A group of limb clinics needs a bionic hand for people who have lost all five digits of the left hand but keep part of the palm and the wrist: a powered partial-hand prosthesis, steered by the muscles that remain in the hand. The clinics own the hands, fit them, lend them out and repair them in their own workrooms.

Wearers want to pinch small things, carry a bag, hold a key against the index finger, and point. A held object must stay held if the power fails. The hand is worn all day against sweating skin, indoors and out, but not in water. Each one fits a single wearer, from a scan. The first wearer's residual hand is about 57 mm wide and 35 mm thick, and ends 63 mm short of the middle knuckle.

The maker has the machining, sheet-metal, casting, plastics, rubber, textile and electronics shops and suppliers usual in medical devices.

| Need | Target |
|---|---|
| Volume | 100 a year |
| Mass, all worn parts | at most 470 g |
| Breadth at the knuckles, without thumb | at most 90 mm |
| Longest finger, knuckle to tip | at most 100 mm |
| Closing through 90°, in free air | 0.8 s |
| Payload at a driven fingertip | 0.5 kg |
| Carried within 20 mm of the knuckles | 5 kg a finger, 20 kg in all |
| Thumb, from opposed to beside the hand | at least 90° |
| Wrist left free | 40° each way |
| Anything worn on the forearm | at most 20 mm high; girth adjustable by 50 mm |
| Supply, to suit the clinics' test sets | 7.4 V |
| Change of a spent battery | one-handed, no tools |
| Change of a digit at the clinic | 10 minutes, hand tools |
| Protection | IP40 |
| Life | 1 million grips |

## Design

**Where the motors can live**

Two loads set the strength. Five kilograms on a finger, 20 mm from its knuckle, is 49 N × 20 mm = 0.98 N m, held without current. Half a kilogram at a fingertip is 4.9 N, and the motor has to produce that.

I first consider five motors in the palm, pulling tendons. This wearer's hand ends 63 mm short of the middle knuckle, so they would fit. A hand 20 mm longer would leave less than 30 mm between liner and knuckle seats, too short for a 30.5 mm motor along the hand, and changing a finger would mean re-rigging a tendon. I put a motor in each digit instead. A digit then becomes a module held by one screw and one plug.

The finger's length decides the motor. A 10 mm planetary gearmotor with a 30.5 mm body starts 15.7 mm from the knuckle axis and ends at 46.2 mm, just short of the middle joint at 47.5 mm. The long fingertip adds 39.3 mm and its cover about 1 mm, which makes 88 mm.

**Holding without current**

A plain gear train would drive backwards under a bag, so it would need a brake or current. I use a single-start worm. Module 0.5 on a 6 mm pitch diameter gives a lead angle of 4.8°. Greased friction of 0.12 is an angle of 6.8°, so it locks.

The wheel is a fixed bronze sector of a 25-tooth wheel, and the worm walks round it with the finger. A pair of ten-tooth mitre gears turns the drive from the motor's axis to the worm's. The numbers for each digit are:

- Speed: 500 rpm / 25 = 20 rpm, or 120°/s. A winding for 470 rpm would take the whole 0.8 s unloaded, with nothing left for spring, grease and seals.
- Torque: 0.098 N m × 25 × 28% = 0.69 N m at 1 A, rated at 0.68. The 28% covers mitre pair, worm, washers and journals.
- Tip force: the fingertip curls as the knuckle closes, so the pad's lever is 80.5 + 1.09 × 33 = 116 mm. The return spring takes 0.04 N m, which leaves 0.64 / 0.116 = 5.5 N.

The carried load puts 0.98 N m / 6.25 mm = 157 N along the worm. This lands on a thrust plate held by two M1.6 screws. They sit 2.65 mm to one side of the worm, so the plate levers about its far edge: 157 N × 5.95 / 3.3 / 2 = 142 N, or about 110 MPa, in each; even a class 8.8 screw yields only at 640 MPa. The worm is 42CrMo4, hardened to 52 HRC, with a 2.5 mm shaft that runs into the thread through a 0.3 mm fillet. I estimate 510 MPa there when a pulse meets the open stop, against a fatigue limit near 650 MPa.

The wheel's tooth gaps wrap round the worm, so it bears along lines, not points. Carrier and knuckle block are milled from 7075 aluminium, because they hold the gear centres. The mitre gears number 1,000 a year, all alike, so one sintering die serves them.

**Curling the fingertip**

A second motor with the same gearing needs about 46 mm, and the tip has 39. A stiff link would work, but a knock on the back of the finger would go straight into the gears. I take a flat aramid belt. It winds onto a hump on the knuckle block and pulls the tip in, and a small spring opens it. A knock just folds the tip. Radii of 3.85 mm on the hump and 3.5 mm on the tip's pulley turn the tip 1.09 times as far as the knuckle. The belt pulls with less than 80 N in the finger's own grip, and with 11.1 N × 33 / 3.7 + 10 N for the spring = 109 N when the thumb presses on the fingertip. It breaks at 600 N.

Barrels, tips, hoods and caps are sintered from PA12 powder. At 100 to 500 of each a year, injection tools would not pay, and the belt's lanes and lead grooves cost nothing extra. Silicone covers give the grip.

**A socket for one person**

The silicone liner is moulded to the wearer. The shell is printed in PA12 from the scan and screwed to three nuts in the liner. Knuckles fastened straight into nylon would load a few small threads, so the four fingers sit on tongues of one 3 mm plate bonded into the shell. It is milled from 7075 aluminium, which saves 31 g against stainless steel. At a tongue's foot, 49 N × 32 mm over 12 mm³ gives 131 MPa, about a quarter of what makes 7075 yield.

A driven thumb swing would cost a sixth motor. I let the other hand set it. The thumb's swivel turns between two bronze washers, pressed with 540 N by six disc springs: 2 × 540 N × 0.2 × 4.05 mm gives about 0.9 N m. That resists about 9.5 N sideways at the tip of a straight thumb.

Two electrode amplifiers sit outside the liner, one at the ball of the thumb and one at the little-finger edge. Each has three metal domes that reach the skin.

**Power across a moving wrist**

Cells in the shell would compete with the plate and plugs for the same short space, and changing them would open the socket. I put them in a wristband, one 3.7 V, 800 mAh cell on each side of the controller, in series for 7.4 V. Five motors at 1 A take the 5 A that the supply allows. Each pack sits under a catch, and a leaf spring lifts it by about 3 mm once that is pressed.

Fourteen leads cross the wrist inside a silicone bellows, 32 mm behind the wrist's axis. Extension by 40° asks it to close by 2 × (32 sin 20° + 21 (1 − cos 20°)) = 24.4 mm. Ten folds over 42 mm shut to 13.5 mm, so they give 28.5. Flexion asks 32 mm × 0.70 = 22 mm, and the folds draw out 37 mm, where an aramid tether goes taut. The leads hold 40 mm of slack, in a bow inside the bellows and a rolling loop in the housing, so the tether takes a pull first.

In each digit, two 0.6 mm leads follow grooves in the barrel and loop round the knuckle. The thumb's leads cross its swing axis, so swinging it changes no length.

**Building and repairing**

The worm, its gear and washers go into the carrier from the palm side, and the thrust plate closes it. The motor screws in from the fingertip's side, and the barrel slides over and is pinned. The wheel's screw stays loose until the spindle has centred the wheel. The cap then keeps the spindle in, and the cover is rolled on.

At the clinic, a finger comes off with one M3 set screw and unplugs as it slides. The thumb also needs its guard and plug removed. The band parts from the hand at one screw.

**Check against the brief**

- Volume: met. The only hard tooling is the gear die and the silicone moulds.
- Mass: missed by estimate. Five digits at 44 g, 160 g of socket and plates and 109 g of band make 489 g. The solid nylon round the liner's end must be hollowed out; whether that saves 19 g has to be worked out.
- Breadth: met, 81 mm. Longest finger: met, 88 mm.
- Closing time: to be tested. At the motor's no-load speed it is 90 / 120 = 0.75 s. Spring, grease and the lips that the caps need may slow the motor by 6% at most, to 470 rpm; whether they stay within that has to be tested.
- Fingertip payload: to be tested. By calculation the model gives 5.5 N at the pad, or 5.3 N a little nearer the end, against 4.9 N on the long fingers, which are the worst. A dry worm gives less. The aluminium bronze and the drag of the caps' lips may together take 0.4 N at most; whether they stay within that has to be tested.
- Carried load: plate and screws hold by calculation. The wheel's flanks, the plate's bond in the shell and the socket's hold on the hand are to be tested.
- Thumb: met, 102°.
- Wrist: not shown. At 40° of extension the bellows' outer crests just touch: 37.8 mm from the axis, they ask for 28.4 of the 28.5 mm. A band worn slightly off would stop the wrist short, so the bellows needs an eleventh fold and 4.2 mm more length to hold it. The liner's silicone cuff also crosses the wrist; how much it resists is to be tested.
- Forearm: met, 17.6 mm over the catch and the strap beneath it, and 65 mm of adjustment.
- Supply: met, 7.4 V.
- Grips: the model's joints reach pinch, key grip and pointing; how securely they hold is for wearers to try.
- Power failure: the worm locks by calculation, but shaking lowers friction, so a loaded hand must be shaken with its cells out.
- Sweat: silicone, fabric, nylon and gilt domes touch the skin; a day's wear must show that both sides bear it.
- Battery change: the catch needs no tool; to be tried by wearers.
- Digit change: to be timed, the thumb above all.
- IP40: missed at the knuckles; the rest is to be tested. The index, middle finger and thumb have 1.3 mm between hood and cap, which admits a 1 mm wire. At full bend the gap at the rim grows to about 2.2 mm there, and to 1.2 mm on the other two. Each cap needs a soft silicone lip that stays on the hood through the whole bend; its drag has to be tested.
- Life: to be tested. The wheel's flanks see an estimated 450 to 590 MPa at rated torque, at or a little over what hard phosphor bronze bears. I therefore cut the wheel from aluminium bronze, which bears more at such slow sliding. Its flanks will still bed in, and its friction may cost fingertip force. The bellows' folds need their own test.

Some other weak spots stay open. The ring and little fingertips stay bent by 17° and 14° when open; the index and middle ones go 4 to 5° past straight. Longer belts would straighten the bent two but curl them less, so the clinics must be asked. A 20 N push on a long fingertip may dent the nylon at its pivot; the pressure there has to be worked out, and a bronze bush added if it is too high. The electronics can draw up to 50 mA, which alone could empty the cells in as little as 16 hours, so a busy day may need spare packs; how many follows from a day's charge, still to be reckoned.

The motors' brush noise I can't accept: it could reach the electrodes and open the hand round a hot cup. Each motor therefore has a 100 nF capacitor across its terminals, and a trial with all five running must show that the electrodes then stay quiet.

Three changes are not in the model that follows: the hollowed shell, the caps' lips and the bellows' extra fold. All hold up its release for the brief, and the trial of the capacitors holds it up for safety.

design.py (build123d, millimetres) builds the pieces and their assembly, and ends with product, the parts list, where each made piece names the folder of its shop programs. Part 1 of 4:

FILE: design.py
"""Myoelectric partial-hand prosthesis, left: five worm-driven digits on a custom socket, with a battery wristband."""

from collections import namedtuple
from functools import cache
from itertools import accumulate
from math import acos, asin, atan, atan2, cos, degrees, dist, hypot, pi, radians, sin, sqrt, tan

from build123d import *


# ---- The hand: z toward the knuckles, +x out of its back, +y toward the thumb; x = z = 0 on the middle knuckle
HAND = Pos(0, 0, 223.7)
FINGER_PITCH = 20
Finger = namedtuple("Finger", "name y z lean flex size")
FINGERS = [
    Finger("index", 1.5 * FINGER_PITCH, -4, 26, 44, "long"),
    Finger("middle", 0.5 * FINGER_PITCH, -0.5, 31, 45, "long"),
    Finger("ring", -0.5 * FINGER_PITCH, -10, 26, 85, "short"),
    Finger("little", -1.5 * FINGER_PITCH, -21, 26, 88, "short"),
]
FLEX_RANGE = 90
TIP_BEND = {"long": 44, "short": 110, "thumb": 35}
SWING_AT, SWING_HEADING, SWING_RANGE = (-11, 33, -74), 182, (-12, 90)  # from between index and middle finger to beside the hand
THUMB_OFFSET, THUMB_FLEX, KEY_GRIP = 19, 41, 84
BAND_IN_HAND = Pos(14, 5, -151) * Rot(4, 0.5, 0)

# ---- Worm drive. A digit's origin is on its knuckle axis (y), with z along it and +x out of its back
MODULE, PRESSURE_ANGLE, BACKLASH = 0.5, 20, 0.04
WHEEL_TEETH, WHEEL_WIDTH, WHEEL_RIM, WHEEL_FLAT = 25, 5, 5.4, 4.2
WHEEL_GAPS = [90 + 360 / WHEEL_TEETH * (k + 0.5) for k in range(-2, 8)]  # the tooth gaps that the worm passes, from the hand's back
TAIL_T, TAIL_END, TAIL_RELIEF_R, TAIL_SCREW_Z, TAIL_HOLE = 2.3, -9.5, 1.3, -7.5, 1.8
WHEEL_PITCH_R = MODULE * WHEEL_TEETH / 2
WORM_PITCH_D, WORM_SPAN = 6, (-1.95, 2.35)
WORM_LEAD = pi * MODULE
LEAD_ANGLE = degrees(atan(MODULE / WORM_PITCH_D))
WORM_D, WORM_ROOT_D = WORM_PITCH_D + 2 * MODULE, WORM_PITCH_D - 2.5 * MODULE
WORM_GROOVE = 0.33  # width at the root
THROAT_R = WORM_PITCH_D / 2 + 1.2 * MODULE
WORM_Z = WHEEL_PITCH_R + WORM_PITCH_D / 2
SHAFT_D, SHAFT_FLAT, JOURNAL_D, RUNNING_PLAY = 2.5, 1, 1.5, 0.04  # two flats, 2 across
WORM_SHOULDER, WORM_ENDS, WORM_FILLET = 9.65, (-4.1, 11.8), 0.3  # the shaft's round and flats run into the worm with a fillet
MITRE_MODULE, MITRE_TEETH, MITRE_PRESSURE, MITRE_ADDENDUM, MITRE_DEDENDUM = 0.6, 10, 25, 0.5, 0.62  # stub teeth
MITRE_NOSE, MITRE_BACK, MITRE_NOSE_D, MITRE_HUB_D, MITRE_PLAY = 1.75, 4.15, 3.3, 4.4, 0.02  # nose and back from the apex
MITRE_RECESS_D, MITRE_RECESS_FLOOR_D, MITRE_RECESS = 3.2, 2.9, 0.35  # in the gear's back, to clear the worm's fillet
BUSH_D, BUSH_LENGTH, BUSH_FLANGE_D, BUSH_FLANGE, PRESS = 2.5, 1.5, 3.6, 0.4, 0.02
THRUST_WASHER, THRUST_WASHER_BORE = 0.3, 1.6
MOTOR_X, MOTOR_Z, MOTOR_D, MOTOR_LENGTH = 6.5, 15.7, 10, 30.5
NOSE_D, NOSE_PITCH, NOSE_LENGTH, NOSE_TAP, MOTOR_SHAFT = 8, 0.5, 2, 2.75, 4.7  # M8 x 0.5

# ---- Knuckle block and gear carrier
SPINDLE_D, SPINDLE_LENGTH, SPINDLE_PLAY, SEAT_PLAY, LEAD_IN_D = 3, 16, 0.03, 0.02, 3.8  # it slides in by hand, and the cap keeps it
BUILD_HEIGHT, BASE_TOP, BASE_FRONT, CHEEK_FRONT, BASE_WIDTH = 12, -7.5, -7.5, -3.2, 17
CHEEK_R, CHEEK_WIDTH, CHEEK_GAP = 4.45, 12.2, 8  # the carrier stalls on the cheeks' corners 2 degrees past straight
BASE_BACK, CHEEK_FLOOR, LEAD_NOTCH = CHEEK_R, -4.5, (2.25, -3)
TONGUE_WIDTH, TONGUE_HEIGHT, PLATE_T = 8, 5.7, 3
POCKET, POCKET_DEPTH = (PLATE_T + 0.1, TONGUE_WIDTH + 2.2), 6
DIGIT_SCREW_Z, DIGIT_SCREW_LENGTH, DIMPLE_D, DIMPLE = -9.75, 6, 3.2, 0.5
REBATE_WIDTH, REBATE_DEPTH = 2, 1.8
SOCKET_BODY, PLUG_BODY, PLUG_R, PLUG_AT = (3.6, 5.4, 5), (2.4, 4.2, 4.8), 1, (-4.8, -4.1)  # a finger plugs in as it slides onto its tongue
# A blind-mate socket lies on a ledge by its two ears, latches under it, and floats; the two lead-ins gather 0.7
SOCKET_EAR, SOCKET_EAR_T, SOCKET_LEDGE, SOCKET_FLOAT, SOCKET_LEAD_IN, PLUG_LEAD_IN = 1, 0.8, 1.2, 0.4, 0.4, 0.3
CAP_PEGS, CAP_PEG_D, CAP_PEG_DEPTH = [(-5, -8.85), (0.5, -8.85)], 1.5, 1
LUG_R, LUG_WIDTH, LUG_GAP = 3, CHEEK_GAP - 0.1, WHEEL_WIDTH + 0.1
CARRIER_FRONT, CARRIER_RAMP, CARRIER_START, CARRIER_R, CARRIER_NARROW = -2.7, (2.8, 4.8), 4.6, 6.1, 10.2
SHELF_TOP, SHELF_END, BARREL_PIN, SMALL_PIN_D, SMALL_PIN_HOLE = 1.2, 18, (-0.75, 15.7), 1.5, 1.55
STOP_EAR, STOP_EAR_R = (-5.7, 5.3), 1.5  # it stalls on the base 3 degrees past closed
WORM_BORE, WORM_BORE_END, WHEEL_SLOT, WHEEL_SLOT_TOP = 7.2, 10.4, (13.2, LUG_GAP, 1.6), 7.1
THRUST_T, THRUST_SPAN, THRUST_SCREWS, THRUST_HOLE, THRUST_TAP = 1.5, (6.9, 15.2), [(-4.5, 11.9), (4.5, 11.9)], 1.7, 5

# ---- Barrel, hood and cap
BARREL_R, CASE_R, CASE_BORE_R, CASE_START, BARREL_END = 6.9, 7.3, 6.3, 2.6, 50.5
CASE_END, NECK_END, KEEL_X, KEEL_WIDTH = 15, 20.5, -2.3, 7.6
MOTOR_GAP = 0.35  # the barrel bears on the carrier's back and on its pin, and stands clear of the motor
NYLON_PRESS = 0.1  # a spring pin's hole in a printed piece is so much smaller
LEAD_D, LEAD_Y = 0.6, 5.55
PIP_X, PIP_Z, PIP_D, FORK_R, FORK_WIDTH, FORK_GAP = -1, 47.5, 2, 2.5, 12, 8.8
DOWEL_SEAT, PIP_BORE = 1.97, 2.1  # reamed and drilled after printing
BARREL_PIN_LENGTH, ANCHOR_LENGTH = 14, 8
EYE, EYE_R, EYE_WIDTH, ANCHOR, ANCHOR_D = (4.6, 6.6), 1.8, 2.4, {"long": (4.2, 33.4), "short": (2.1, 25.4)}, 1  # from the middle joint
SPRING_D, SPRING_SLOT, SPRING_FLOOR = 5, 5.4, 0.5
# Close-wound music wire with an initial tension in N; the end coils are coned down to small half hooks, whose mean diameter is given.
# Closed, it pulls 5.4 N at most, with 570 MPa in the coils: coils and hooks keep a safety over 1.2 for millions of strokes.
# On an open tip it leaves 10 (long) and 15 N mm (short), against about 4 and 8 from the cover, whose thin knee folds
SPRING_WIRE, SPRING_COILS, SPRING_TENSION, SPRING_HOOK_D = 0.5, {"long": 32, "short": 26}, 1, 3
HOOD_BACK, RAISED_HOOD_R = 5, 8.3
CAP_INSIDE_R, CAP_HALF, CAP_TOP, CAP_RIM_R, CAP_NOTCH = 8.6, 9.7, 5.3, 0.6, (4.5, 2)
CAP_CORNER_R, CAP_BEAD_R, CAP_BEAD_HEIGHT = 4, 0.75, 0.2
CAP_BACK = [(-BUILD_HEIGHT, 17.5), (-6, 18.5), (-1, 18.4), (3, 17.5), (CAP_TOP, 16.2)]  # z, x

# ---- Belt: a flat aramid braid in polyurethane that breaks at 600 N. It runs straight from a hump on the block to the tip's pulley
BELT_WIDTH, BELT_T, BELT_SLOT = 1.5, 0.4, 1
HUMP_R, HUMP_Y, HUMP_FLANGE, PULLEY_R, PULLEY_Y, PULLEY_FLANGE_R = 3.85, 5.35, 0.4, 3.5, 2.45, 4
PULLEY_END = {"long": 198, "short": 179}  # degrees from the tip's back
# It is made to length within 0.1, with a spliced eye at each end: one on a pin in the tip, one on a pin across a slot in the block
BELT_PIN, BELT_PIN_LENGTH = {"long": (0.8, 4.4), "short": (-0.2, 4.2)}, 10
PIN_BOSS_FRONT, PIN_BOSS_BACK, PIN_BOSS_END, PIN_BOSS_GAP = {"long": (-2, 4.2), "short": (-2.7, 4.2)}, 1.8, (0.5, 12), 0.25
BELT_ANCHOR, BELT_ANCHOR_LENGTH, LANE_FLOOR, LANE_WIDTH = (3.05, -10), 8, 1.85, 2
BELT_LANE = BELT_WIDTH / 2 + 0.1
BELT_LEAN = degrees(asin((HUMP_R + PULLEY_R + BELT_T) / hypot(PIP_X, PIP_Z)) - atan(PIP_X / PIP_Z))
HUMP_START = degrees(atan2(BASE_TOP, LANE_FLOOR) + acos(HUMP_R / hypot(LANE_FLOOR, BASE_TOP)))
COUPLING = (HUMP_R + BELT_T / 2) / (PULLEY_R + BELT_T / 2)  # 1.09; it drops a little near closed, where the belt pulls straight on its pin

# ---- Fingertips and covers. A row is z, palm side, back, half width; a rib is (x, z) of both sides and the half width
TIP_ROWS = {
    "long": [(2, -1.8, 10.2, 6.2), (10, -1.8, 11.2, 6.3), (18, -1.2, 11, 6), (26, 0, 10.8, 5.5), (31, -0.2, 10, 5.3),
             (35.5, -0.4, 7.9, 4.6), (38.3, 1, 6, 3), (39.3, 2.7, 4.3, 1)],
    "short": [(2, -1.8, 8, 6.2), (10, -1.9, 8.3, 6.2), (16, -2.2, 7.9, 5.9), (21, -3, 6.8, 5.5),
              (24.6, -3.5, 5, 4.7), (27.2, -2.5, 2.6, 3), (28.2, -0.9, 0.7, 1)],
}
TIP_ROWS["thumb"] = [*TIP_ROWS["short"][:4], (25.5, -3.4, 4.9, 4.7), (28.3, -2.2, 2.8, 3), (29.3, -0.6, 1, 1)]
COVER_RIBS = {
    "long": [((-3.6, 10), (13.8, 10), 7.3), ((-3.4, 17), (13.7, 17), 7.2), ((-2.5, 26), (13.3, 26), 6.8), ((-3.1, 36), (13.4, 36), 6.9),
             ((-4.2, 43.5), (13.4, 46), 7.2), ((-4.9, 46.5), (11.8, 52), 7.4), ((-5.5, 48.6), (7, 56.8), 7.1)],
    "short": [((-2.5, 22), (13.3, 22), 6.8), ((-2.5, 29), (13.3, 30), 6.8), ((-2.9, 35), (13.4, 36), 6.9), ((-3.4, 39.6), (13.4, 45), 7),
              ((-3.9, 41.8), (11.9, 52), 7.2), ((-4.7, 43), (5, 56), 7.3), ((-6.1, 43.3), (-3, 55.3), 7.1), ((-7.8, 43), (-9.5, 53.4), 6.6)],
    "thumb": [((-2.5, 22), (13.3, 22), 6.8), ((-2.5, 30), (13.3, 30), 6.8), ((-3, 38), (13.4, 39), 6.9),
              ((-3.8, 43.5), (13.4, 46), 7.2), ((-4.3, 47), (11.6, 52), 7.4), ((-4.7, 49.6), (6.5, 56), 7)],
}
COVER_WALL, COVER_NOTCH, COVER_SECTIONS = 1.1, (2.5, 21.5), 38
KNEE_START, KNEE_WALL = 33, 0.6  # over the middle joint the cover is thin and loose, so that it folds
COVER_GRIP = 0.2  # cuff and end are moulded so much smaller all round
COVER_BAND, COVER_BAND_R, COVER_BAND_X = (24, 27.5), 7.35, -2.8  # a raised band on the barrel lies in a groove of the cuff
SEAM_AT, SEAM_WIDTH, SEAM_HEIGHT = 0.4, 0.7, 0.15
NAIL, NAIL_HEIGHT, NAIL_LEAN = (3.6, 4.6), 0.3, 30
TIP_RIDGE, KNEE_BULGE_R, KNEE_BULGE_Y = (28.3, 29.2), 4.5, 4.4  # on the long covers: a ridge behind the nail, and a bulge over each end of the middle pin
FOLDS, FOLD_RADII = {"long": [(-4.3, 40.5), (-4.9, 43.5)], "short": [(-3.5, 34), (-3.8, 37)], "thumb": [(-4, 40.5), (-4.5, 43.5)]}, (6.5, 0.9)

# ---- Socket. A row is z, palm, back, little-finger side, thumb side, fullness, rise toward the thumb
SHELL_ROWS = [(-98, -0.5, 42, -34, 31, 2.2, 6), (-82, -6, 40, -36, 34, 2.3, 5), (-63, -7, 35, -39, 38, 2.5, 3), (-45, -7, 29, -40.5, 40.5, 3.2, 0),
              (-32, -5.5, 23.5, -40.5, 40.5, 5.5, 0), (-18, -4, 21.3, -40, 40.5, 6, 0), (2, -2, 20.4, -39, 40, 6, 0)]
LINER_ROWS = [(-140, -4, 35, -30, 26, 2.1, 6), (-126, -1, 39, -30, 27, 2.1, 6), (-112, 1.5, 41, -31, 28, 2.1, 6), (-98, 1.7, 39.8, -31.8, 28.8, 2.2, 5.6),
              (-89, 0.9, 38.6, -32.3, 29.5, 2.2, 5.2), (-78, 0.8, 34.5, -32, 29.5, 2.3, 4), (-69, 2.5, 29.5, -28, 27, 2.3, 3),
              (-63, 6, 25, -19, 21, 2.2, 2), (-60.5, 12.5, 18.5, -5, 8, 2, 0.6)]
STEP_CENTRE = 12
SHELL_WALL, LINER_WALL, DECK = 2.2, 2.5, 2.5
SPINE_X, NECK_WIDTH, BEND_R, SPINE_TOP, SPINE_BOTTOM, BOND, RIB_T = 9.2, 14, 4, 6, 15, 0.15, 7
NECK_WALL, HOOD_ROOM, BRACKET_ROOF = 1.5, 11, 1.5
SHELL_SCREWS = [(-91, -48), (-85, 60), (-91, -175)]  # z, bearing from the back of the hand
PALM_BOSS_D, PALM_SEAT, SHELL_SEAM_X, SHELL_SEAM = 9, 7, 8, (1, 0.25)  # the last screw stands on a boss; the seam's width and height
ELECTRODES = [(-72, 146), (-75, -136)]  # ball of the thumb, little-finger edge of the palm
SOCKET_MIDDLE, SOCKET_ROOF, SHELL_WAY, LINER_DENT = (19, -1), -58, (-0.07, 0, 1), 7  # up to the roof the shell is solid and lies on the liner
SCREW_SEAT, NUT_D, NUT_LENGTH, NUT_FLANGE_D, NUT_FLANGE = 2, 6, 3.5, 16, 0.6
NUT_HOLES, NUT_HOLE_D, NUT_HOLE_R, NUT_PAD_D, NUT_PAD_T = 6, 3, 5.5, 18, 4.5  # the silicone runs through the flange
AMPLIFIER, PAD_T, SENSOR_PLUG, DUCT_D = (20, 7.5, 3.2), 4.5, (4.2, 4, 1.6), 5
DOME_PITCH, DOME_D, DOME_HEIGHT, DOME_STUD, DOME_THREAD, DOME_KEY, DOME_KEY_DEPTH = 8, 4.5, 1.4, 7.5, 4, 0.9, 1.2

# ---- Thumb pivot, about the swing axis
# The bolt's shoulder slides in the bracket and seats on nothing: turning it in its lock nut sets the friction and takes up wear.
PIVOT_D, PIVOT_LENGTH, PIVOT_THREAD, PIVOT_SUNK, PIVOT_LEAD_IN_D, PIVOT_WASHER = 5, 14, 8, 2, 5.6, (10, 5.3, 1)
SWIVEL_R, SWIVEL_HEIGHT, FRICTION_T, FRICTION_BORE, FRICTION_TAB_HOLE = 5.5, 6.7, 1, 5.2, 3.1
DISC_T, DISC_HEIGHT = 0.5, 0.6  # three nested pairs, set to 0.9 N m of friction: 540 N, or 0.45 of their 0.75
STOP_R, STOP_D, STOP_LENGTH, STOP_FOOT, SWIVEL_FLANGE_R, FRICTION_TAB_R = 7.6, 3, 16, -5, 8.6, 2.7
BRACKET_HEADING, BRACKET_WIDTH, BRACKET_REACH, BRACKET_LEG = -25, 13, 14.5, 16
EAR_Z = SWIVEL_HEIGHT / 2 + FRICTION_T
THENAR_ROWS = [(7.9, -8.5, 22, -14, 10, 2.8, 0), (13.5, -7.8, 22, -14.5, 10.5, 2.8, 0), (21, -2, 22, -14, 10.5, 2.7, 0),
               (30, 5, 22, -11, 9.5, 2.6, 0), (40, 11, 20, -6, 6, 2.4, 0)]
THUMB_PLUG = (5, -10, THENAR_ROWS[0][0])
GUARD_R, GUARD_DUCT_R, GUARD_WALL, GUARD_FOOT, GUARD_FLOOR, GUARD_RIM = 6.7, 4.1, 1, -15.5, -13.7, -7.2
GUARD_MOUTH, GUARD_SCREW, GUARD_LUG_D, GUARD_LUG_T = (-118, 12), (-4, 18, -10), 6.5, 2.2
BRACKET_WAY = [(20.5, 0, 0), (8.5, -11, 0)]  # from its seat to the room of the liner

# ---- Wristband. A housing's origin is at the top of its skin side, with +x away from the arm
BAND_RADIUS, BAND_LENGTH, HOUSING_WIDTH, HOUSING_T, BAND_WALL = 24, 70, 38, 14, 1.5
HINGE_X, HINGE_R, HINGE_PIN_D, HINGE_LUG, HINGE_GAP, BAY_ANGLE = 3, 2.4, 2, 5, 0.3, 68
BOARD_X, BOARD_T, BOARD_WIDTH, BOARD_SPAN = 3, 1, 34, (-68, -6)
BOARD_SCREWS = [(y, z) for z in (-29, -56) for y in (-13.5, 13.5)]
LID_HOLE, LID_SINK_D = 2.4, 4.5  # ISO 273 medium for M2: room for the scatter of two printed pieces
CELL_SOCKETS = [(6.4, -62.8), (-6.4, -62.8)]
BOARD_SOCKETS, BOARD_SOCKET_Z, BOARD_SOCKET_PITCH = [(-12.8, 4), (-4.4, 5), (4.6, 5)], -16.5, 1.2  # y and poles: electrodes, then motors
HARNESS_D, CELL_LEAD_D, MOTOR_LANES, SENSOR_LANES = 1.2, 1.1, (8, 6, 4, 2, 0), (-4, -7)
LOOP_X, LOOP_Z, LOOP_R, BUNDLE_Y = 9.4, -42, 9, 6.5  # the wrist's leads roll in a loop under the roof, which can pay out or take in 32 mm
BOW_TOP, BOW_DEPTH = 37, 12  # in the bellows they lie in a bow with 8 mm more of slack
CELL_SLACK, CELL_SLACK_R = (11.4, 9.5, -63.3), 3.3  # the cells' leads curl flat on the roof, and the loop rolls under them
TIE_Z, TIE_WIDTH, TIE_T, TIE_HEAD, POST_R, BUNDLE_R = -24.8, 2.5, 1, (3.6, 5, 4.7), 2.75, 1.75
TETHER_D, TETHER_BAR, TETHER_BAR_D = 1, (9, 2.5), 3.2  # the bar stands beside the leads: off the collar's middle, and in from its mouth
TETHER_WAVES, TETHER_PITCH, TETHER_WAVE = 3, 8, 4.6  # its slack ends after 37 mm
BUTTON_AT, BUTTON_D, SWITCH_HEIGHT, LAMP_AT, LIGHT_PIPE_D, LIGHT_PIPE_LENGTH = (-11, -11), 5, 2.5, (11, -11), 2.5, 8.5
BUTTON_GAP, BUTTON_RELIEF, BUTTON_ARM, BUTTON_ROOT, SWITCH_TRAVEL = 0.3, 0.3, (14.5, 3.6, 0.8), 4.5, 0.25
BUTTON_LEVER = BUTTON_ARM[0] - BUTTON_ROOT
BAY_WIDTH, BAY_T, BAY_RIM, BAY_FOOT, CATCH_WIDTH, CATCH_LEAF = 32, 13, 5, 8, 10, (10.5, 15, 0.9)
PACK_WIDTH, PACK_SPAN, PACK_FLOOR, PACK_WALL = 29, (-61.8, -1.8), 1.6, 1.2
LIFTER, LIFTER_Z, LIFTER_FLOOR, LIFTER_FREE = (10, 20, 6, 0.3), -38, 0.9, 8  # root, leaf, width, thickness; free, it lifts the pack 3 mm
LIFTER_ANGLE = degrees(asin((PACK_FLOOR - LIFTER_FLOOR - LIFTER[3]) / LIFTER[1]))
CELL, CONTACT_X, CONTACT_PITCH, CONTACT_D, WIRE_WAY_Z = (7, 25, 50), 7.5, 8, 2, -66.8
STUD_D, STUD_FLANGE_D, STUD_FLANGE = 3, 4, 0.5
COLLAR, COLLAR_X, COLLAR_LENGTH, BAND_COLLAR_LENGTH, COLLAR_WALL, COLLAR_SUNK, COLLAR_SCREW = (8, 30), 8, 15, 11, 1.2, 5.5, 3.2
COLLAR_INSERT, COLLAR_BARB, COLLAR_FLOOR, WRIST_PITCH = 4, 0.7, 1.5, 1.25
BELLOWS_LENGTH, BELLOWS_CUFF, BELLOWS_FOLDS, BELLOWS_CREST = 52, 5, 10, 1.8  # it spans from the shell to the housing
BELLOWS_ROOT, BELLOWS_WALL, FOLD_TIP, FOLD_GAP = -2.2, 0.55, 1.2, 0.4  # the folds draw out 37 mm and close up 28
BELLOWS_Z = BAND_COLLAR_LENGTH - COLLAR_SUNK - BELLOWS_CUFF
PORT_Z = BELLOWS_Z + BELLOWS_LENGTH - BELLOWS_CUFF + COLLAR_LENGTH
PORT_ROWS = [(53.8, 18.3, 37.8, -17.3, 17.3, 5, 0), (63, 17, 37.7, -17.3, 17.3, 5, 0), (70, 14, 34.5, -17, 17, 4.5, 0),
             (78, 11, 28, -16, 16, 4, 0), (89, 8, 18, -13, 13, 3, 0)]
PORT_WAY = [(28.45, 62), (32.75, 62), (32.75, 68.5), (25.5, 77.5), (17.5, 88), (15.5, 96), (11, 96), (12.5, 89), (21.5, 75), (28.45, 67.5)]  # x, z
PORT_RELIEF, PORT_RELIEF_D = [(25, -1, -56), (29.5, 10, -66.5)], 4  # in the hand: takes off the edge between this duct and the bracket's way
WRIST_PLUG, WRIST_SOCKET, WRIST_PLUG_X, WRIST_PLUG_OUT = (2.6, 20, 9), (4, 21.5, 5), -1.4, 3  # the band plugs in as its collar enters the shell
STRAP_WIDTH, STRAP_T, STRAP_Z, STRAP_R = 30, 1, -33, 30
STRAP_LAYER, STRAP_STITCH, STRAP_END = STRAP_T + 0.05, 8, 11  # degrees from a pin to the first stitch, and to the end of a lap
LOOP_PAD, HOOK_PATCH, HOOK_TAB, STRAP_CORNER_R = (1, 22, 30), (0.6, 20, 30), 12, 8
BUCKLE_X, BUCKLE_BAR, BUCKLE_JOINT, BUCKLE_T, BUCKLE_FACE = -24, 12.5, -7.8, 5, -3.7
LEAF_X, LEAF_T, LEAF_WIDTH, BARB, PAD_SPAN, PAD_HEIGHT = -2.8, 0.9, 18, 0.6, (0, 8.6), 1.2
PRONG, PRONG_PITCH = (2.4, 14, 3), 25
HOUSING_HINGE = HOUSING_WIDTH / 2 + HINGE_R + HINGE_GAP
BAY_HINGE = BAY_WIDTH / 2 + HINGE_R + HINGE_GAP
STRAP_PIN = (BAND_RADIUS + HINGE_X - 2 * BAY_HINGE * sin(radians(BAY_ANGLE)), HOUSING_HINGE + 2 * BAY_HINGE * cos(radians(BAY_ANGLE)))
STRAP_EYE_R = (HINGE_PIN_D + STRAP_T) / 2

UP = (Align.CENTER, Align.CENTER, Align.MIN)
DOWN = (Align.CENTER, Align.CENTER, Align.MAX)
ALONG_X, ALONG_Y = (0, 90, 0), (-90, 0, 0)


# ======== Helpers

def polar(radius, angle):
    return radius * cos(radians(angle)), radius * sin(radians(angle))


def both(half):
    return -half, half


def slab(xs, ys, zs):
    """A box between two values on each axis."""
    return Solid.make_box(xs[1] - xs[0], ys[1] - ys[0], zs[1] - zs[0], Plane((xs[0], ys[0], zs[0])))


def evenly(ribs, count):
    """Ribs at even steps on smooth curves through the given ones, without overshoot."""
    steps = [max(dist(a[:3], b[:3]), dist(a[3:6], b[3:6]), dist(a[6:9], b[6:9])) for a, b in zip(ribs, ribs[1:])]
    rates = [[(v - u) / h for u, v in zip(a, b)] for a, b, h in zip(ribs, ribs[1:], steps)]
    slopes = [rates[0], *([2 * p * q / (p + q) if p * q > 0 else 0 for p, q in zip(a, b)] for a, b in zip(rates, rates[1:])), rates[-1]]
    starts = [0, *accumulate(steps)]
    for i in range(count):
        s = i * starts[-1] / (count - 1)
        k = max(j for j in range(len(steps)) if starts[j] <= s)
        t, h = (s - starts[k]) / steps[k], steps[k]
        yield [(1 + 2 * t) * (1 - t) ** 2 * a + t * (1 - t) ** 2 * h * p + t * t * (3 - 2 * t) * b + t * t * (t - 1) * h * q
               for a, b, p, q in zip(ribs[k], ribs[k + 1], slopes[k], slopes[k + 1])]


def skin(ribs, count=24, widest=0.5):
    """A smooth solid through ribs: palm point, back point, half width as a vector, fullness of palm and back (2 is an ellipse)."""
    sections = []
    for rib in evenly(ribs, count):
        palm, back, side = Vector(*rib[:3]), Vector(*rib[3:6]), Vector(*rib[6:9])
        middle, points = palm + (back - palm) * widest, []
        for angle in range(180, 540, 15):
            u, v = polar(1, angle)
            reach, n = (back - middle, rib[10]) if u > 0 else (middle - palm, rib[9])
            points.append(middle + (reach * u + side * v) / (abs(u) ** n + abs(v) ** n) ** (1 / n))
        slopes = [(points[(k + 1) % 24] - points[k - 1]) / 2 for k in range(25)]
        points.append(points[0])
        quarters = [Edge.make_spline(points[k:k + 7], [slopes[k], slopes[k + 6]], parameters=list(range(7)), scale=False) for k in range(0, 24, 6)]
        sections.append(Wire(quarters))
    return Solid.make_loft(sections)


def grown(ribs, wall, closed=False):
    """The ribs of a surface one wall further out. At a closed end the last three also move along the loft."""
    out = []
    leans = [0] * (len(ribs) - 3) + ([20, 50, 80] if closed else [0, 0, 0])
    for rib, lean in zip(ribs, leans):
        palm, back, side = Vector(*rib[:3]), Vector(*rib[3:6]), Vector(*rib[6:9])
        across, (wider, further) = (back - palm).normalized(), polar(wall, lean)
        ahead = across.cross(side).normalized() * further
        out.append((*(palm - across * wider + ahead), *(back + across * wider + ahead), *(side + side.normalized() * wider), *rib[9:]))
    return out


def opened(ribs):
    """The same ribs with the first drawn back, so that a room cuts through its mouth."""
    first = list(ribs[0])
    first[2] -= 0.3
    first[5] -= 0.3
    return [first, *ribs[1:]]


def socket_ribs(rows):
    return [(x0, (y0 + y1) / 2, z, x1, (y0 + y1) / 2, z, 0, (y1 - y0) / 2, rise, n, n) for z, x0, x1, y0, y1, n, rise in rows]


def point(frame, *xyz):
    return list((frame * Pos(*xyz)).position)


def way(frame, *xyz):
    return list((frame * Pos(*xyz)).position - frame.position)


def tip_in_barrel(size):
    return Pos(PIP_X, 0, PIP_Z) * Rot(0, -TIP_BEND[size], 0)


def tip_ribs(size, frame=Location()):
    return [(*point(frame, palm, 0, z), *point(frame, back, 0, z), 0, half, 0, 2.6, 2) for z, palm, back, half in TIP_ROWS[size]]


def digit_skin(ribs, count):
    return skin(ribs, count, widest=0.58)


def seat(finger):
    """A finger's knuckle block in the hand."""
    return Pos(0, finger.y, finger.z) * Rot(0, -finger.lean, 0)


def bend_height(finger):
    """Where a finger's tongue leaves the plane of the mounting plate."""
    return finger.z - SPINE_X / tan(radians(finger.lean)) - (BEND_R + PLATE_T / 2) * tan(radians(finger.lean / 2))


def site(solid, z, bearing):
    """A frame on the socket's surface, with z outward and x level."""
    ray = Axis((*SOCKET_MIDDLE, z), (*polar(1, bearing), 0))
    at, normal = max(solid.find_intersection_points(ray), key=lambda hit: hit[0].dot(ray.direction))
    return Location(Plane(at, Vector(0, 0, 1).cross(normal), normal))


SWING_IN_HAND = Pos(*SWING_AT) * Rot(0, 0, SWING_HEADING)
BRACKET_IN_HAND = Pos(*SWING_AT) * Rot(0, 0, BRACKET_HEADING)
GUARD_SEAT = SWING_IN_HAND * Pos(*GUARD_SCREW) * Rot(*ALONG_X)
PORT_IN_BAND = Pos(BAND_RADIUS + COLLAR_X, 0, PORT_Z) * Rot(180, 0, 0)
COLLAR_TOP = PORT_IN_BAND * Pos(COLLAR[0] / 2, 0, COLLAR_SCREW) * Rot(*ALONG_X)
COLLAR_SEAT = COLLAR_TOP * Pos(0, 0, 1.5)
SENSOR_SOCKET = Pos(DOME_PITCH / 2, AMPLIFIER[1] / 2, AMPLIFIER[2] / 2)
BAYS_IN_BAND = [Pos(BAND_RADIUS + HINGE_X, side * HOUSING_HINGE, 0) * Rot(0, 0, side * BAY_ANGLE) * Pos(-HINGE_X, side * BAY_HINGE, 0) for side in (1, -1)]
PLUGS_IN_HAND = [*(seat(f) * Pos(*PLUG_AT, -BUILD_HEIGHT) for f in FINGERS), BRACKET_IN_HAND * Pos(*THUMB_PLUG) * Rot(180, 0, 90)]


# ======== Digit

def cheek_outline():
    front = (CHEEK_FRONT, sqrt(CHEEK_R ** 2 - CHEEK_FRONT ** 2))
    with BuildSketch() as cheek:
        with BuildLine():
            Polyline(front, (CHEEK_FRONT, BASE_TOP), (BASE_BACK, BASE_TOP), (BASE_BACK, CHEEK_R), (0, CHEEK_R))
            RadiusArc(front, (0, CHEEK_R), CHEEK_R)
        make_face()
    return cheek.sketch


def belt_run():
    """A frame in the barrel where the belt leaves the hump, with z toward the pulley."""
    (x0, z0), (x1, z1) = polar(HUMP_R + BELT_T / 2, BELT_LEAN), polar(PULLEY_R + BELT_T / 2, BELT_LEAN + 180)
    start, end = Vector(x0, HUMP_Y, z0), Vector(PIP_X + x1, PULLEY_Y, PIP_Z + z1)
    return Location(Plane(start, (x0, 0, z0), end - start))


def plug_pocket():
    """Under the knuckle block, open to its side."""
    with BuildSketch() as pocket:
        with Locations((PLUG_AT[0], PLUG_AT[1] + PLUG_BODY[1] / 2 + 0.1)):
            RectangleRounded(PLUG_BODY[0] + 0.2, BASE_WIDTH / 2, PLUG_R + 0.1, align=(Align.CENTER, Align.MAX))
    return pocket.sketch


def make_knuckle_block():
    half = BASE_WIDTH / 2
    with BuildPart() as block:
        add(slab((BASE_FRONT, BASE_BACK), both(half), (-BUILD_HEIGHT, BASE_TOP)))
        with BuildSketch(Plane.XZ):
            add(cheek_outline())
        extrude(amount=CHEEK_WIDTH / 2, both=True)
        add(slab(both(CHEEK_R), both(CHEEK_GAP / 2), (CHEEK_FLOOR, CHEEK_R)), mode=Mode.SUBTRACT)
        with BuildSketch(Plane.XZ.offset(-CHEEK_GAP / 2 - HUMP_FLANGE)):  # the belt's lane over the hump, and the slot for its eye
            Polygon((LANE_FLOOR, -BUILD_HEIGHT), (BASE_BACK, -BUILD_HEIGHT), (BASE_BACK, CHEEK_R), (-CHEEK_R, CHEEK_R), (-CHEEK_R, 0),
                    polar(HUMP_R, HUMP_START), (LANE_FLOOR, BASE_TOP), align=None)
            Circle(HUMP_R, mode=Mode.SUBTRACT)
        extrude(amount=-LANE_WIDTH, mode=Mode.SUBTRACT)
        with BuildSketch(Plane.XZ.offset(-LEAD_NOTCH[1])):  # the motor's leads come down here, clear of the hood
            Polygon((LEAD_NOTCH[0], -BUILD_HEIGHT), (BASE_BACK, -BUILD_HEIGHT), (BASE_BACK, 0), (LEAD_NOTCH[0], BASE_TOP), align=None)
        extrude(amount=half, mode=Mode.SUBTRACT)
        with Locations((BELT_ANCHOR[0], 0, BELT_ANCHOR[1])):  # right through, so that the pin can be driven out
            Cylinder(SMALL_PIN_D / 2, BASE_WIDTH, rotation=ALONG_Y, mode=Mode.SUBTRACT)
        with Locations((BASE_BACK, 0, TAIL_SCREW_Z)):
            Cylinder(0.8, BASE_BACK, rotation=ALONG_X, align=DOWN, mode=Mode.SUBTRACT)  # M1.6
        with Locations(Pos(0, CHEEK_WIDTH / 2, 0) * Rot(*ALONG_Y)):
            CounterSinkHole((SPINDLE_D + SEAT_PLAY) / 2, LEAD_IN_D / 2, counter_sink_angle=118)
        with BuildSketch(Plane.XY.offset(-BUILD_HEIGHT)):
            RectangleRounded(*POCKET, 1.1)
        extrude(amount=POCKET_DEPTH, mode=Mode.SUBTRACT)
        with BuildSketch(Plane.XY.offset(-BUILD_HEIGHT)):  # the motor's leads lie in a rebate on their way to the plug
            add(plug_pocket())
            with Locations((0, -half)):
                Rectangle(-2 * BASE_FRONT, 2 * REBATE_WIDTH)
        extrude(amount=REBATE_DEPTH, mode=Mode.SUBTRACT)
        with Locations((BASE_FRONT, 0, DIGIT_SCREW_Z)):
            Cylinder(1.5, -BASE_FRONT, rotation=ALONG_X, align=UP, mode=Mode.SUBTRACT)  # M3
        with Locations(*[(x, y, z) for x, z in CAP_PEGS for y in both(half)]):
            Cylinder(CAP_PEG_D / 2, 2 * CAP_PEG_DEPTH, rotation=ALONG_Y, mode=Mode.SUBTRACT)
    return block.part


def sector_outline():
    """The toothed sector, a plain rim, and the tail that lies on the block's back. The flat stands clear of the block's floor."""
    tip_r, start, back = WHEEL_PITCH_R + MODULE, WHEEL_GAPS[0] - 270 / WHEEL_TEETH, BASE_BACK + TAIL_T
    toe, relief = (-sqrt(tip_r ** 2 - WHEEL_FLAT ** 2), -WHEEL_FLAT), (BASE_BACK - 2 * TAIL_RELIEF_R, -WHEEL_FLAT)
    with BuildSketch() as outline:
        with BuildLine():
            ThreePointArc(polar(tip_r, start), (0, tip_r), toe)
            Line(toe, relief)
            ThreePointArc(relief, (BASE_BACK - TAIL_RELIEF_R, TAIL_RELIEF_R - WHEEL_FLAT), (BASE_BACK, -WHEEL_FLAT))
            Polyline((BASE_BACK, -WHEEL_FLAT), (BASE_BACK, TAIL_END), (back, TAIL_END), (back, -2), (WHEEL_RIM, 2), polar(tip_r, start))
        make_face()
    return outline.sketch


def gap_edge(radius, z, side):
    """A point on the flank of the tooth gap that opens toward +x: as far round as the worm's thread reaches while it rolls through."""
    deepest = sqrt(THROAT_R ** 2 - z ** 2)
    reach, angles = max(radius, WORM_Z - deepest + 0.1), []
    for k in range(41):
        depth = deepest + (WORM_Z - reach - deepest) * k / 40
        thread = (WORM_LEAD / 2 + BACKLASH) / 2 - (hypot(depth, z) - WORM_PITCH_D / 2) * tan(radians(PRESSURE_ANGLE))
        thread += side * WORM_LEAD * atan2(z, depth) / (2 * pi)
        off = acos(min((WORM_Z - depth) / reach, 1))
        angles.append(abs(off - reach * sin(off) / WHEEL_PITCH_R) + thread / WHEEL_PITCH_R)
    return Vector(*polar(radius, side * degrees(max(angles))), z)


def gap_section(wrap):
    """The tooth gap at an angle round the worm from its middle plane."""
    depth, z = polar(THROAT_R, wrap)
    root_r, over_r = WORM_Z - depth, WHEEL_PITCH_R + MODULE + 0.2
    left, right = ([gap_edge(root_r + (over_r - root_r) * k / 7, z, side) for k in range(8)] for side in (-1, 1))
    flanks = [Edge.make_spline(points, parameters=list(range(8))) for points in (left, right[::-1])]
    return Wire([flanks[0], Edge.make_line(left[-1], right[-1]), flanks[1], Edge.make_line(right[0], left[0])])


def make_worm_wheel():
    """Axis along z, with +y toward the straight finger. The gaps are throated: they wrap the worm, which bears along lines on two teeth.

    The spindle alone centres the wheel; it turns until its tail lies on the block, and is screwed fast there."""
    gap = Solid.make_loft([gap_section(wrap) for wrap in range(-45, 46, 9)])
    with BuildPart() as wheel:
        extrude(sector_outline(), WHEEL_WIDTH / 2, both=True)
        with Locations(*[Rot(0, 0, angle) for angle in WHEEL_GAPS]):
            add(gap, mode=Mode.SUBTRACT)
        with Locations(Pos(0, 0, -WHEEL_WIDTH / 2) * Rot(180, 0, 0)):
            CounterSinkHole((SPINDLE_D + SEAT_PLAY) / 2, LEAD_IN_D / 2, counter_sink_angle=118)
        with Locations((BASE_BACK, TAIL_SCREW_Z)):
            Cylinder(TAIL_HOLE / 2, TAIL_T, rotation=ALONG_X, align=UP, mode=Mode.SUBTRACT)
    return wheel.part


def carrier_section():
    """Round at the back, and narrower there to let the motor's leads pass."""
    half = CARRIER_NARROW / 2
    side = [(CARRIER_FRONT, CARRIER_R), (CARRIER_RAMP[0], CARRIER_R), (CARRIER_RAMP[1], half), (MOTOR_X + sqrt(CARRIER_R ** 2 - half ** 2), half)]
    other = [(x, -y) for x, y in side[::-1]]
    with BuildSketch() as section:
        with BuildLine():
            Polyline(*other, *side)
            ThreePointArc(side[-1], (MOTOR_X + CARRIER_R, 0), other[0])
        make_face()
        fillet(section.vertices().group_by(Axis.X)[2], 3.3)
    return section.sketch


def make_carrier():
    ear_x, ear_z = STOP_EAR
    with BuildPart() as carrier:
        extrude(Pos(0, 0, CARRIER_START) * carrier_section(), MOTOR_Z - CARRIER_START)
        with BuildSketch(Plane.XZ) as lugs:  # lugs, stop ears, and the shelf that the barrel is pinned to
            Circle(LUG_R)
            Polygon((LUG_R, 0), (LUG_R, ear_z + STOP_EAR_R), (ear_x, ear_z + STOP_EAR_R), (ear_x, ear_z - STOP_EAR_R),
                    (-LUG_R, ear_z - STOP_EAR_R), (-LUG_R, 0), align=None)
            with Locations(STOP_EAR):
                Circle(STOP_EAR_R)
            fillet(lugs.vertices().sort_by_distance((-LUG_R, ear_z - STOP_EAR_R))[0], 1.6)
            with Locations((CARRIER_FRONT, MOTOR_Z)):
                Rectangle(SHELF_TOP - CARRIER_FRONT, SHELF_END - MOTOR_Z, align=Align.MIN)
        extrude(amount=LUG_WIDTH / 2, both=True)
        add(slab((-10, LUG_R), both(LUG_GAP / 2), (-LUG_R, CARRIER_START)), mode=Mode.SUBTRACT)
        add(slab((-10, CARRIER_FRONT), both(LUG_GAP / 2), (0, MOTOR_Z)), mode=Mode.SUBTRACT)
        with BuildSketch(Plane.XY.offset(WHEEL_SLOT_TOP)):
            RectangleRounded(*WHEEL_SLOT)
        extrude(amount=-WHEEL_SLOT_TOP, mode=Mode.SUBTRACT)
        with Locations((CARRIER_FRONT, 0, WORM_Z)):
            Cylinder(BUSH_D / 2, 20, rotation=ALONG_X, align=UP, mode=Mode.SUBTRACT)
        with Locations((WORM_BORE_END, 0, WORM_Z)):
            Cylinder(WORM_BORE / 2, 20, rotation=ALONG_X, align=DOWN, mode=Mode.SUBTRACT)
        with Locations((MOTOR_X, 0, MOTOR_Z)):
            Cylinder((NOSE_D - NOSE_PITCH) / 2, MOTOR_Z - WORM_Z - 1, align=DOWN, mode=Mode.SUBTRACT)
            Cylinder(NOSE_D / 2, NOSE_TAP, align=DOWN, mode=Mode.SUBTRACT)
        with Locations(*[(CARRIER_FRONT, y, z) for y, z in THRUST_SCREWS]):
            Cylinder(0.8, THRUST_TAP, rotation=ALONG_X, align=UP, mode=Mode.SUBTRACT)  # M1.6
            Cylinder(1.25 / 2, THRUST_TAP + 0.6, rotation=ALONG_X, align=UP, mode=Mode.SUBTRACT)
        with Locations(Pos(0, LUG_WIDTH / 2, 0) * Rot(*ALONG_Y)):
            CounterSinkHole((SPINDLE_D + SPINDLE_PLAY) / 2, LEAD_IN_D / 2, counter_sink_angle=118)
        with Locations((BARREL_PIN[0], 0, BARREL_PIN[1])):
            Cylinder(SMALL_PIN_HOLE / 2, 2 * CARRIER_R, rotation=ALONG_Y, mode=Mode.SUBTRACT)
        add(belt_run() * slab(both(BELT_SLOT / 2), (-BELT_LANE, CARRIER_R), (0, NECK_END)), mode=Mode.SUBTRACT)
    return carrier.part


def make_thrust_plate():
    """Flat, with x across the digit and y along it."""
    with BuildPart() as plate:
        with BuildSketch():
            with Locations((0, sum(THRUST_SPAN) / 2)):
                RectangleRounded(2 * CARRIER_R, THRUST_SPAN[1] - THRUST_SPAN[0], 1)
            with Locations((0, WORM_Z)):
                Circle(BUSH_D / 2, mode=Mode.SUBTRACT)
            with Locations(*THRUST_SCREWS):
                Circle(THRUST_HOLE / 2, mode=Mode.SUBTRACT)
        extrude(amount=THRUST_T)
    return plate.part

def make_worm():
    """Single start, right hand; the groove crosses +x at z = 0."""
    root_r, over_r = WORM_ROOT_D / 2, WORM_D / 2 + 0.1
    mouth = WORM_GROOVE / 2 + (over_r - root_r) * tan(radians(PRESSURE_ANGLE))
    with BuildPart() as groove:
        with BuildLine():
            Helix(WORM_LEAD, WORM_LEAD, WORM_PITCH_D / 2)
        with BuildSketch(Plane.XZ):
            Polygon((root_r, -WORM_GROOVE / 2), (over_r, -mouth), (over_r, mouth), (root_r, WORM_GROOVE / 2), align=None)
        sweep(is_frenet=True)
    with BuildPart() as worm:
        with Locations((0, 0, WORM_SPAN[0])):
            Cylinder(WORM_D / 2, WORM_SPAN[1] - WORM_SPAN[0], rotation=(0, 0, 45), align=UP)
        for turn in range(-2, 3):
            add(Pos(0, 0, turn * WORM_LEAD) * groove.part, mode=Mode.SUBTRACT)
        with BuildSketch(Plane.XZ):  # the shaft
            with BuildLine():
                foot = CenterArc((SHAFT_D / 2 + WORM_FILLET, WORM_SPAN[1] + WORM_FILLET), WORM_FILLET, 180, 90)
                Polyline(foot @ 1, (0, WORM_SPAN[1]), (0, WORM_SHOULDER), (SHAFT_D / 2, WORM_SHOULDER), foot @ 0)
            make_face()
        revolve(axis=Axis.Z)
        with Locations((0, 0, WORM_ENDS[0])):
            Cylinder((JOURNAL_D - RUNNING_PLAY) / 2, WORM_ENDS[1] - WORM_ENDS[0], align=UP)
        chamfer(worm.edges().group_by(Axis.Z)[0] + worm.edges().group_by(Axis.Z)[-1], 0.15)
        with BuildSketch(Plane.XZ):  # its flats
            with Locations((SHAFT_FLAT, WORM_SPAN[1])):
                RectangleRounded(SHAFT_D / 2, WORM_SHOULDER, WORM_FILLET, align=Align.MIN)
            mirror(about=Plane.YZ)
        extrude(amount=SHAFT_D, both=True, mode=Mode.SUBTRACT)
    return worm.part


def half_tooth(radius, pitch_r):
    """Half the angle that a mitre gear's tooth spans at a radius on its unrolled back cone, in degrees."""
    base_r = pitch_r * cos(radians(MITRE_PRESSURE))
    at_pitch, here = radians(MITRE_PRESSURE), acos(min(base_r / radius, 1))
    return degrees((pi * MITRE_MODULE / 2 - BACKLASH) / (2 * pitch_r) + tan(at_pitch) - at_pitch - tan(here) + here)


def make_mitre_gear():
    """The cones' apex is the origin and the back lies toward -z; a tooth points along +x.

    The nose ties the teeth's small ends together. Two flats carry the torque, and the mesh presses the hub onto its shaft's shoulder."""
    pitch_r = MITRE_MODULE * MITRE_TEETH / 2
    cone, lean = pitch_r * sqrt(2), sqrt(0.5)

    def on_back_cone(height):
        return pitch_r + height * lean, -pitch_r + height * lean

    def flank(height, side):
        along, across = polar(cone + height, side * (180 / MITRE_TEETH * lean - half_tooth(cone + height, cone)))
        radius, z = on_back_cone(along - cone)
        return Vector(radius, across, z)

    (tip_r, tip_z), hub_r = on_back_cone(MITRE_ADDENDUM), MITRE_HUB_D / 2
    heights = [-0.8 * MITRE_ADDENDUM, 0, 1.2 * MITRE_ADDENDUM]
    with BuildLine() as gap:
        left, right = ([flank(h, side) for h in heights] for side in (-1, 1))
        ThreePointArc(*left)
        Line(left[-1], right[-1])
        ThreePointArc(*right[::-1])
        ThreePointArc(right[0], flank(-MITRE_DEDENDUM, 0), left[0])  # a fully round root
    cutter = Solid.make_loft([scale(gap.wire(), f, about=(0, 0, 0)).wire() for f in (0.45, 1.1)], ruled=True)
    with BuildPart() as gear:
        with BuildSketch(Plane.XZ):
            Polygon((0, -MITRE_BACK), (hub_r, -MITRE_BACK), (hub_r, hub_r - 2 * pitch_r), (tip_r, tip_z),
                    (-MITRE_NOSE * tip_r / tip_z, -MITRE_NOSE), (0, -MITRE_NOSE), align=None)
        revolve(axis=Axis.Z)
        with PolarLocations(0, MITRE_TEETH, 180 / MITRE_TEETH):
            add(cutter, mode=Mode.SUBTRACT)
        with Locations((0, 0, -MITRE_NOSE)):
            Cylinder(MITRE_NOSE_D / 2, MITRE_BACK - MITRE_NOSE, align=DOWN)
        with BuildSketch():
            Circle((SHAFT_D + MITRE_PLAY) / 2)
            Rectangle(2 * SHAFT_FLAT + MITRE_PLAY, 2 * SHAFT_D, mode=Mode.INTERSECT)
        extrude(amount=-MITRE_BACK, mode=Mode.SUBTRACT)
        with Locations((0, 0, -MITRE_BACK)):
            Cone(MITRE_RECESS_D / 2, MITRE_RECESS_FLOOR_D / 2, MITRE_RECESS, align=UP, mode=Mode.SUBTRACT)
    return gear.part


def make_worm_bush():
    with BuildPart() as bush:
        Cylinder((BUSH_D + PRESS) / 2, BUSH_LENGTH, align=UP)
        chamfer(bush.edges().sort_by(Axis.Z)[-1], 0.15)
        Cylinder(BUSH_FLANGE_D / 2, BUSH_FLANGE, align=DOWN)
        Hole(JOURNAL_D / 2)
    return bush.part


def ring(outside, bore, height):
    with BuildPart() as part:
        Cylinder(outside / 2, height, align=UP)
        Hole(bore / 2)
    return part.part


def make_thrust_washer():
    return ring(BUSH_FLANGE_D, THRUST_WASHER_BORE, THRUST_WASHER)


def make_gearmotor():
    with BuildPart() as motor:
        Cylinder(MOTOR_D / 2, MOTOR_LENGTH, align=UP)
        chamfer(motor.edges().sort_by(Axis.Z)[-1], 0.5)
        Cylinder(NOSE_D / 2, NOSE_LENGTH, align=DOWN)
        Cylinder((SHAFT_D + RUNNING_PLAY) / 2, 2 * MOTOR_SHAFT, mode=Mode.SUBTRACT)
        with Locations(*[(0, y, MOTOR_LENGTH) for y in both(3)]):
            Box(1.2, 0.6, 1.4, align=UP)  # terminals
        with Locations((0, 0, MOTOR_LENGTH)):  # the capacitor between them, with its tails
            Box(1.3, 2, 1, align=UP)
            Box(0.4, 6, 0.4, align=UP)
    return motor.part


def make_gearmotor_shaft():
    with BuildPart() as shaft:
        Cylinder(SHAFT_D / 2, 2 * MOTOR_SHAFT)
        chamfer(shaft.edges().sort_by(Axis.Z)[0], 0.1)
        with PolarLocations(0, 2):
            add(slab((SHAFT_FLAT, SHAFT_D), both(SHAFT_D), (-MOTOR_SHAFT, WORM_Z + MITRE_BACK - MITRE_RECESS - MOTOR_Z)), mode=Mode.SUBTRACT)
    return shaft.part


def arch(radius, front):
    """A section that is round about the motor's axis and runs straight to x = front."""
    with BuildSketch() as section:
        with BuildLine():
            ThreePointArc((MOTOR_X, -radius), (MOTOR_X + radius, 0), (MOTOR_X, radius))
            Polyline((MOTOR_X, radius), (front, radius), (front, -radius), (MOTOR_X, -radius))
        make_face()
    return section.sketch


def cover_band(less=0.0):
    """The band round the barrel that keeps a cover on."""
    with BuildPart() as band:
        with BuildSketch(Plane.XY.offset(COVER_BAND[0])) as section:
            add(arch(COVER_BAND_R - less, COVER_BAND_X + less))
            fillet(section.vertices().group_by(Axis.X)[0], 5 - less)
        extrude(amount=COVER_BAND[1] - COVER_BAND[0])
        chamfer(band.edges().group_by(Axis.Z)[-1], 0.25)
    return band.part


def make_barrel():
    skirt = CARRIER_FRONT - THRUST_T
    eye = (PIP_X + EYE[0], PIP_Z + EYE[1])
    bore_end = MOTOR_Z + MOTOR_LENGTH
    with BuildPart() as barrel:
        # gear case, which fades into the tube
        extrude(Pos(0, 0, CASE_START) * arch(CASE_R, skirt), CASE_END - CASE_START)
        loft([Pos(0, 0, CASE_END) * arch(CASE_R, skirt), Pos(0, 0, NECK_END) * arch(BARREL_R - 0.7, KEEL_X + 0.3)])
        fillet([e for e in barrel.edges() if e.center().X < KEEL_X and abs(e.center().Y) > 6 and e.bounding_box().size.Z > 5], 0.7)
        with Locations((MOTOR_X, 0, CASE_END)):
            Cylinder(BARREL_R, BARREL_END - CASE_END, rotation=(0, 0, 180), align=UP)
        fillet(barrel.edges().sort_by(Axis.Z)[-1], 2.5)
        with BuildSketch(Plane.XY.offset(CASE_END)):  # keel
            with Locations((KEEL_X, 0)):
                RectangleRounded(6, KEEL_WIDTH, 1, align=(Align.MIN, Align.CENTER))
        extrude(amount=PIP_Z - CASE_END)
        add(cover_band())
        with BuildSketch(Plane.XZ):  # fork of the middle joint
            with Locations((PIP_X, PIP_Z)):
                Circle(FORK_R)
                Polygon((-1.5, -2), (4.5, -8), (4.5, 1), (0, FORK_R), align=None)
        extrude(amount=FORK_WIDTH / 2, both=True)
        with BuildSketch(Plane.XZ):
            with Locations((PIP_X, PIP_Z)):
                Polygon((-3, -6), (0, -PULLEY_FLANGE_R - 0.3), (FORK_R, -PULLEY_FLANGE_R - 0.3), (FORK_R + 0.7, 4), (-3, 4), align=None)
        extrude(amount=FORK_GAP / 2, both=True, mode=Mode.SUBTRACT)
        with BuildSketch(Plane.XZ):  # eye of the return spring, with its rib
            with Locations(eye):
                Circle(EYE_R)
                Polygon((0.5, EYE_R - 0.1), (-0.2, 0), (-0.2, -4.2), (7, -4.2), (6, -0.6), align=None)
                Circle(ANCHOR_D / 2 + 0.05, mode=Mode.SUBTRACT)
        extrude(amount=EYE_WIDTH / 2, both=True)
        chamfer([e for e in barrel.edges(Select.LAST).filter_by(GeomType.CIRCLE) if e.radius < ANCHOR_D], 0.3)
        # room for carrier, motor and leads
        extrude(Pos(CARRIER_R - CASE_BORE_R, 0) * arch(CASE_BORE_R, skirt - 1), MOTOR_Z, mode=Mode.SUBTRACT)
        add(slab((skirt, SHELF_TOP + 0.1), both(LUG_WIDTH / 2 + 0.1), (CASE_END, SHELF_END + 0.2)), mode=Mode.SUBTRACT)
        add(slab((SHELF_TOP, MOTOR_X), both(2.6), (CASE_END, SHELF_END + 0.2)), mode=Mode.SUBTRACT)
        with Locations((MOTOR_X, 0, 0)):
            Cylinder(MOTOR_D / 2 + MOTOR_GAP, bore_end + 0.2, align=UP, mode=Mode.SUBTRACT)
            Cylinder(3.9, bore_end + 2, align=UP, mode=Mode.SUBTRACT)  # takes the terminals however the motor's thread ends
            Box(1.6, 2 * LEAD_Y + LEAD_D + 0.2, bore_end + 2, align=UP, mode=Mode.SUBTRACT)
        with Locations(belt_run()):  # the belt passes freely through the neck and along a step in the keel
            add(slab(both(BELT_SLOT / 2 + 0.1), both(BELT_LANE + 0.2), (0, PIP_Z - 7)), mode=Mode.SUBTRACT)
            add(slab((-4, 0), both(BELT_LANE + 0.2), (NECK_END + 1, PIP_Z - 7)), mode=Mode.SUBTRACT)
        with BuildSketch(Plane.XZ):
            with Locations((PIP_X, PIP_Z)):
                Circle(DOWEL_SEAT / 2)
            with Locations(BARREL_PIN):
                Circle((SMALL_PIN_D - NYLON_PRESS) / 2)
        extrude(amount=CASE_R, both=True, mode=Mode.SUBTRACT)
        with BuildSketch(Plane.XZ.offset(CASE_R), Plane.XZ.offset(-CASE_R)):  # the oblong mark on each flank
            with Locations((2.5, 10.5)):
                SlotOverall(7, 2, rotation=90)
        extrude(amount=0.2, both=True, mode=Mode.SUBTRACT)
    return barrel.part


def hood(radius):
    """Closes the back of the gear case: it turns on the spindle's ends and butts against the barrel."""
    with BuildSketch() as wall:
        add(arch(radius, 0))
        add(arch(CASE_BORE_R, 0), mode=Mode.SUBTRACT)
    with BuildPart() as part:
        revolve(wall.sketch, Axis.Y, 180)
        extrude(wall.sketch, CASE_START)
        for y in (CASE_BORE_R, -radius):
            add(slab((-LUG_R - 1, 0), (y, y + radius - CASE_BORE_R), (0, CASE_START)))
        with BuildSketch(Plane.XZ):
            Polygon((-LUG_R - 1, CASE_START), (-LUG_R - 1, 0), (-1.5, -LUG_R), (HOOD_BACK, -5), (HOOD_BACK, -20), (20, -20), (20, CASE_START), align=None)
            Circle(SPINDLE_D / 2 + 0.1, mode=Mode.SUBTRACT)
        extrude(amount=radius + 1, both=True, mode=Mode.INTERSECT)
    return part.part


def make_flush_hood():
    return hood(CASE_R)


def make_raised_hood():
    return hood(RAISED_HOOD_R)


def cap_bead():
    """The bead along a knuckle cap's rim, which runs out round both front corners."""
    inset = CAP_BEAD_R - CAP_BEAD_HEIGHT
    half, corner = CAP_HALF - inset, (BASE_FRONT + CAP_CORNER_R, CAP_TOP - CAP_CORNER_R)
    bend = [(corner[0] + x, corner[1] + z) for x, z in (polar(CAP_CORNER_R - inset - 0.1, angle) for angle in (180, 135, 90))]
    top = bend[-1][1]
    with BuildPart() as bead:
        with BuildLine():
            for y in both(half):
                ThreePointArc(*((x, y, z) for x, z in bend))
                Line((corner[0], y, top), (MOTOR_X, y, top))
            ThreePointArc((MOTOR_X, -half, top), (MOTOR_X + half, 0, top), (MOTOR_X, half, top))
        with BuildSketch(Plane((bend[0][0], -half, bend[0][1]))):
            Circle(CAP_BEAD_R)
        sweep()
    return bead.part


def make_knuckle_cap():
    with BuildPart() as cap:
        for z, back in CAP_BACK:
            with BuildSketch(Plane.XY.offset(z)):
                with BuildLine():
                    ThreePointArc((back - CAP_HALF, -CAP_HALF), (back, 0), (back - CAP_HALF, CAP_HALF))
                    Polyline((back - CAP_HALF, CAP_HALF), (BASE_FRONT, CAP_HALF), (BASE_FRONT, -CAP_HALF), (back - CAP_HALF, -CAP_HALF))
                make_face()
        loft()
        fillet(cap.edges().group_by(Axis.Z)[-1].sort_by(Axis.X)[0], CAP_CORNER_R)
        fillet(cap.edges().group_by(Axis.Z)[-1].sort_by(Axis.X)[-1], CAP_RIM_R)
        add(cap_bead())
        extrude(arch(CAP_INSIDE_R, BASE_FRONT - 1), BUILD_HEIGHT + 1, both=True, mode=Mode.SUBTRACT)
        with Locations((BASE_FRONT, -CAP_HALF, -BUILD_HEIGHT)):  # a blade enters here to lever the cap off
            Box(CAP_NOTCH[0], CAP_HALF, CAP_NOTCH[1], align=(Align.MIN, Align.CENTER, Align.MIN), mode=Mode.SUBTRACT)
        for side in (-1, 1):  # pegs that snap into the block
            with Locations(*[(x, side * CAP_INSIDE_R, z) for x, z in CAP_PEGS]):
                Cone(CAP_PEG_D / 2, CAP_PEG_D / 2 - 0.2, CAP_PEG_DEPTH, rotation=(side * 90, 0, 0), align=UP)
    return cap.part


def anchor_in_tip(size):
    return tuple(point(Rot(0, TIP_BEND[size], 0), EYE[0], 0, EYE[1])[::2]) if size == "thumb" else ANCHOR[size]
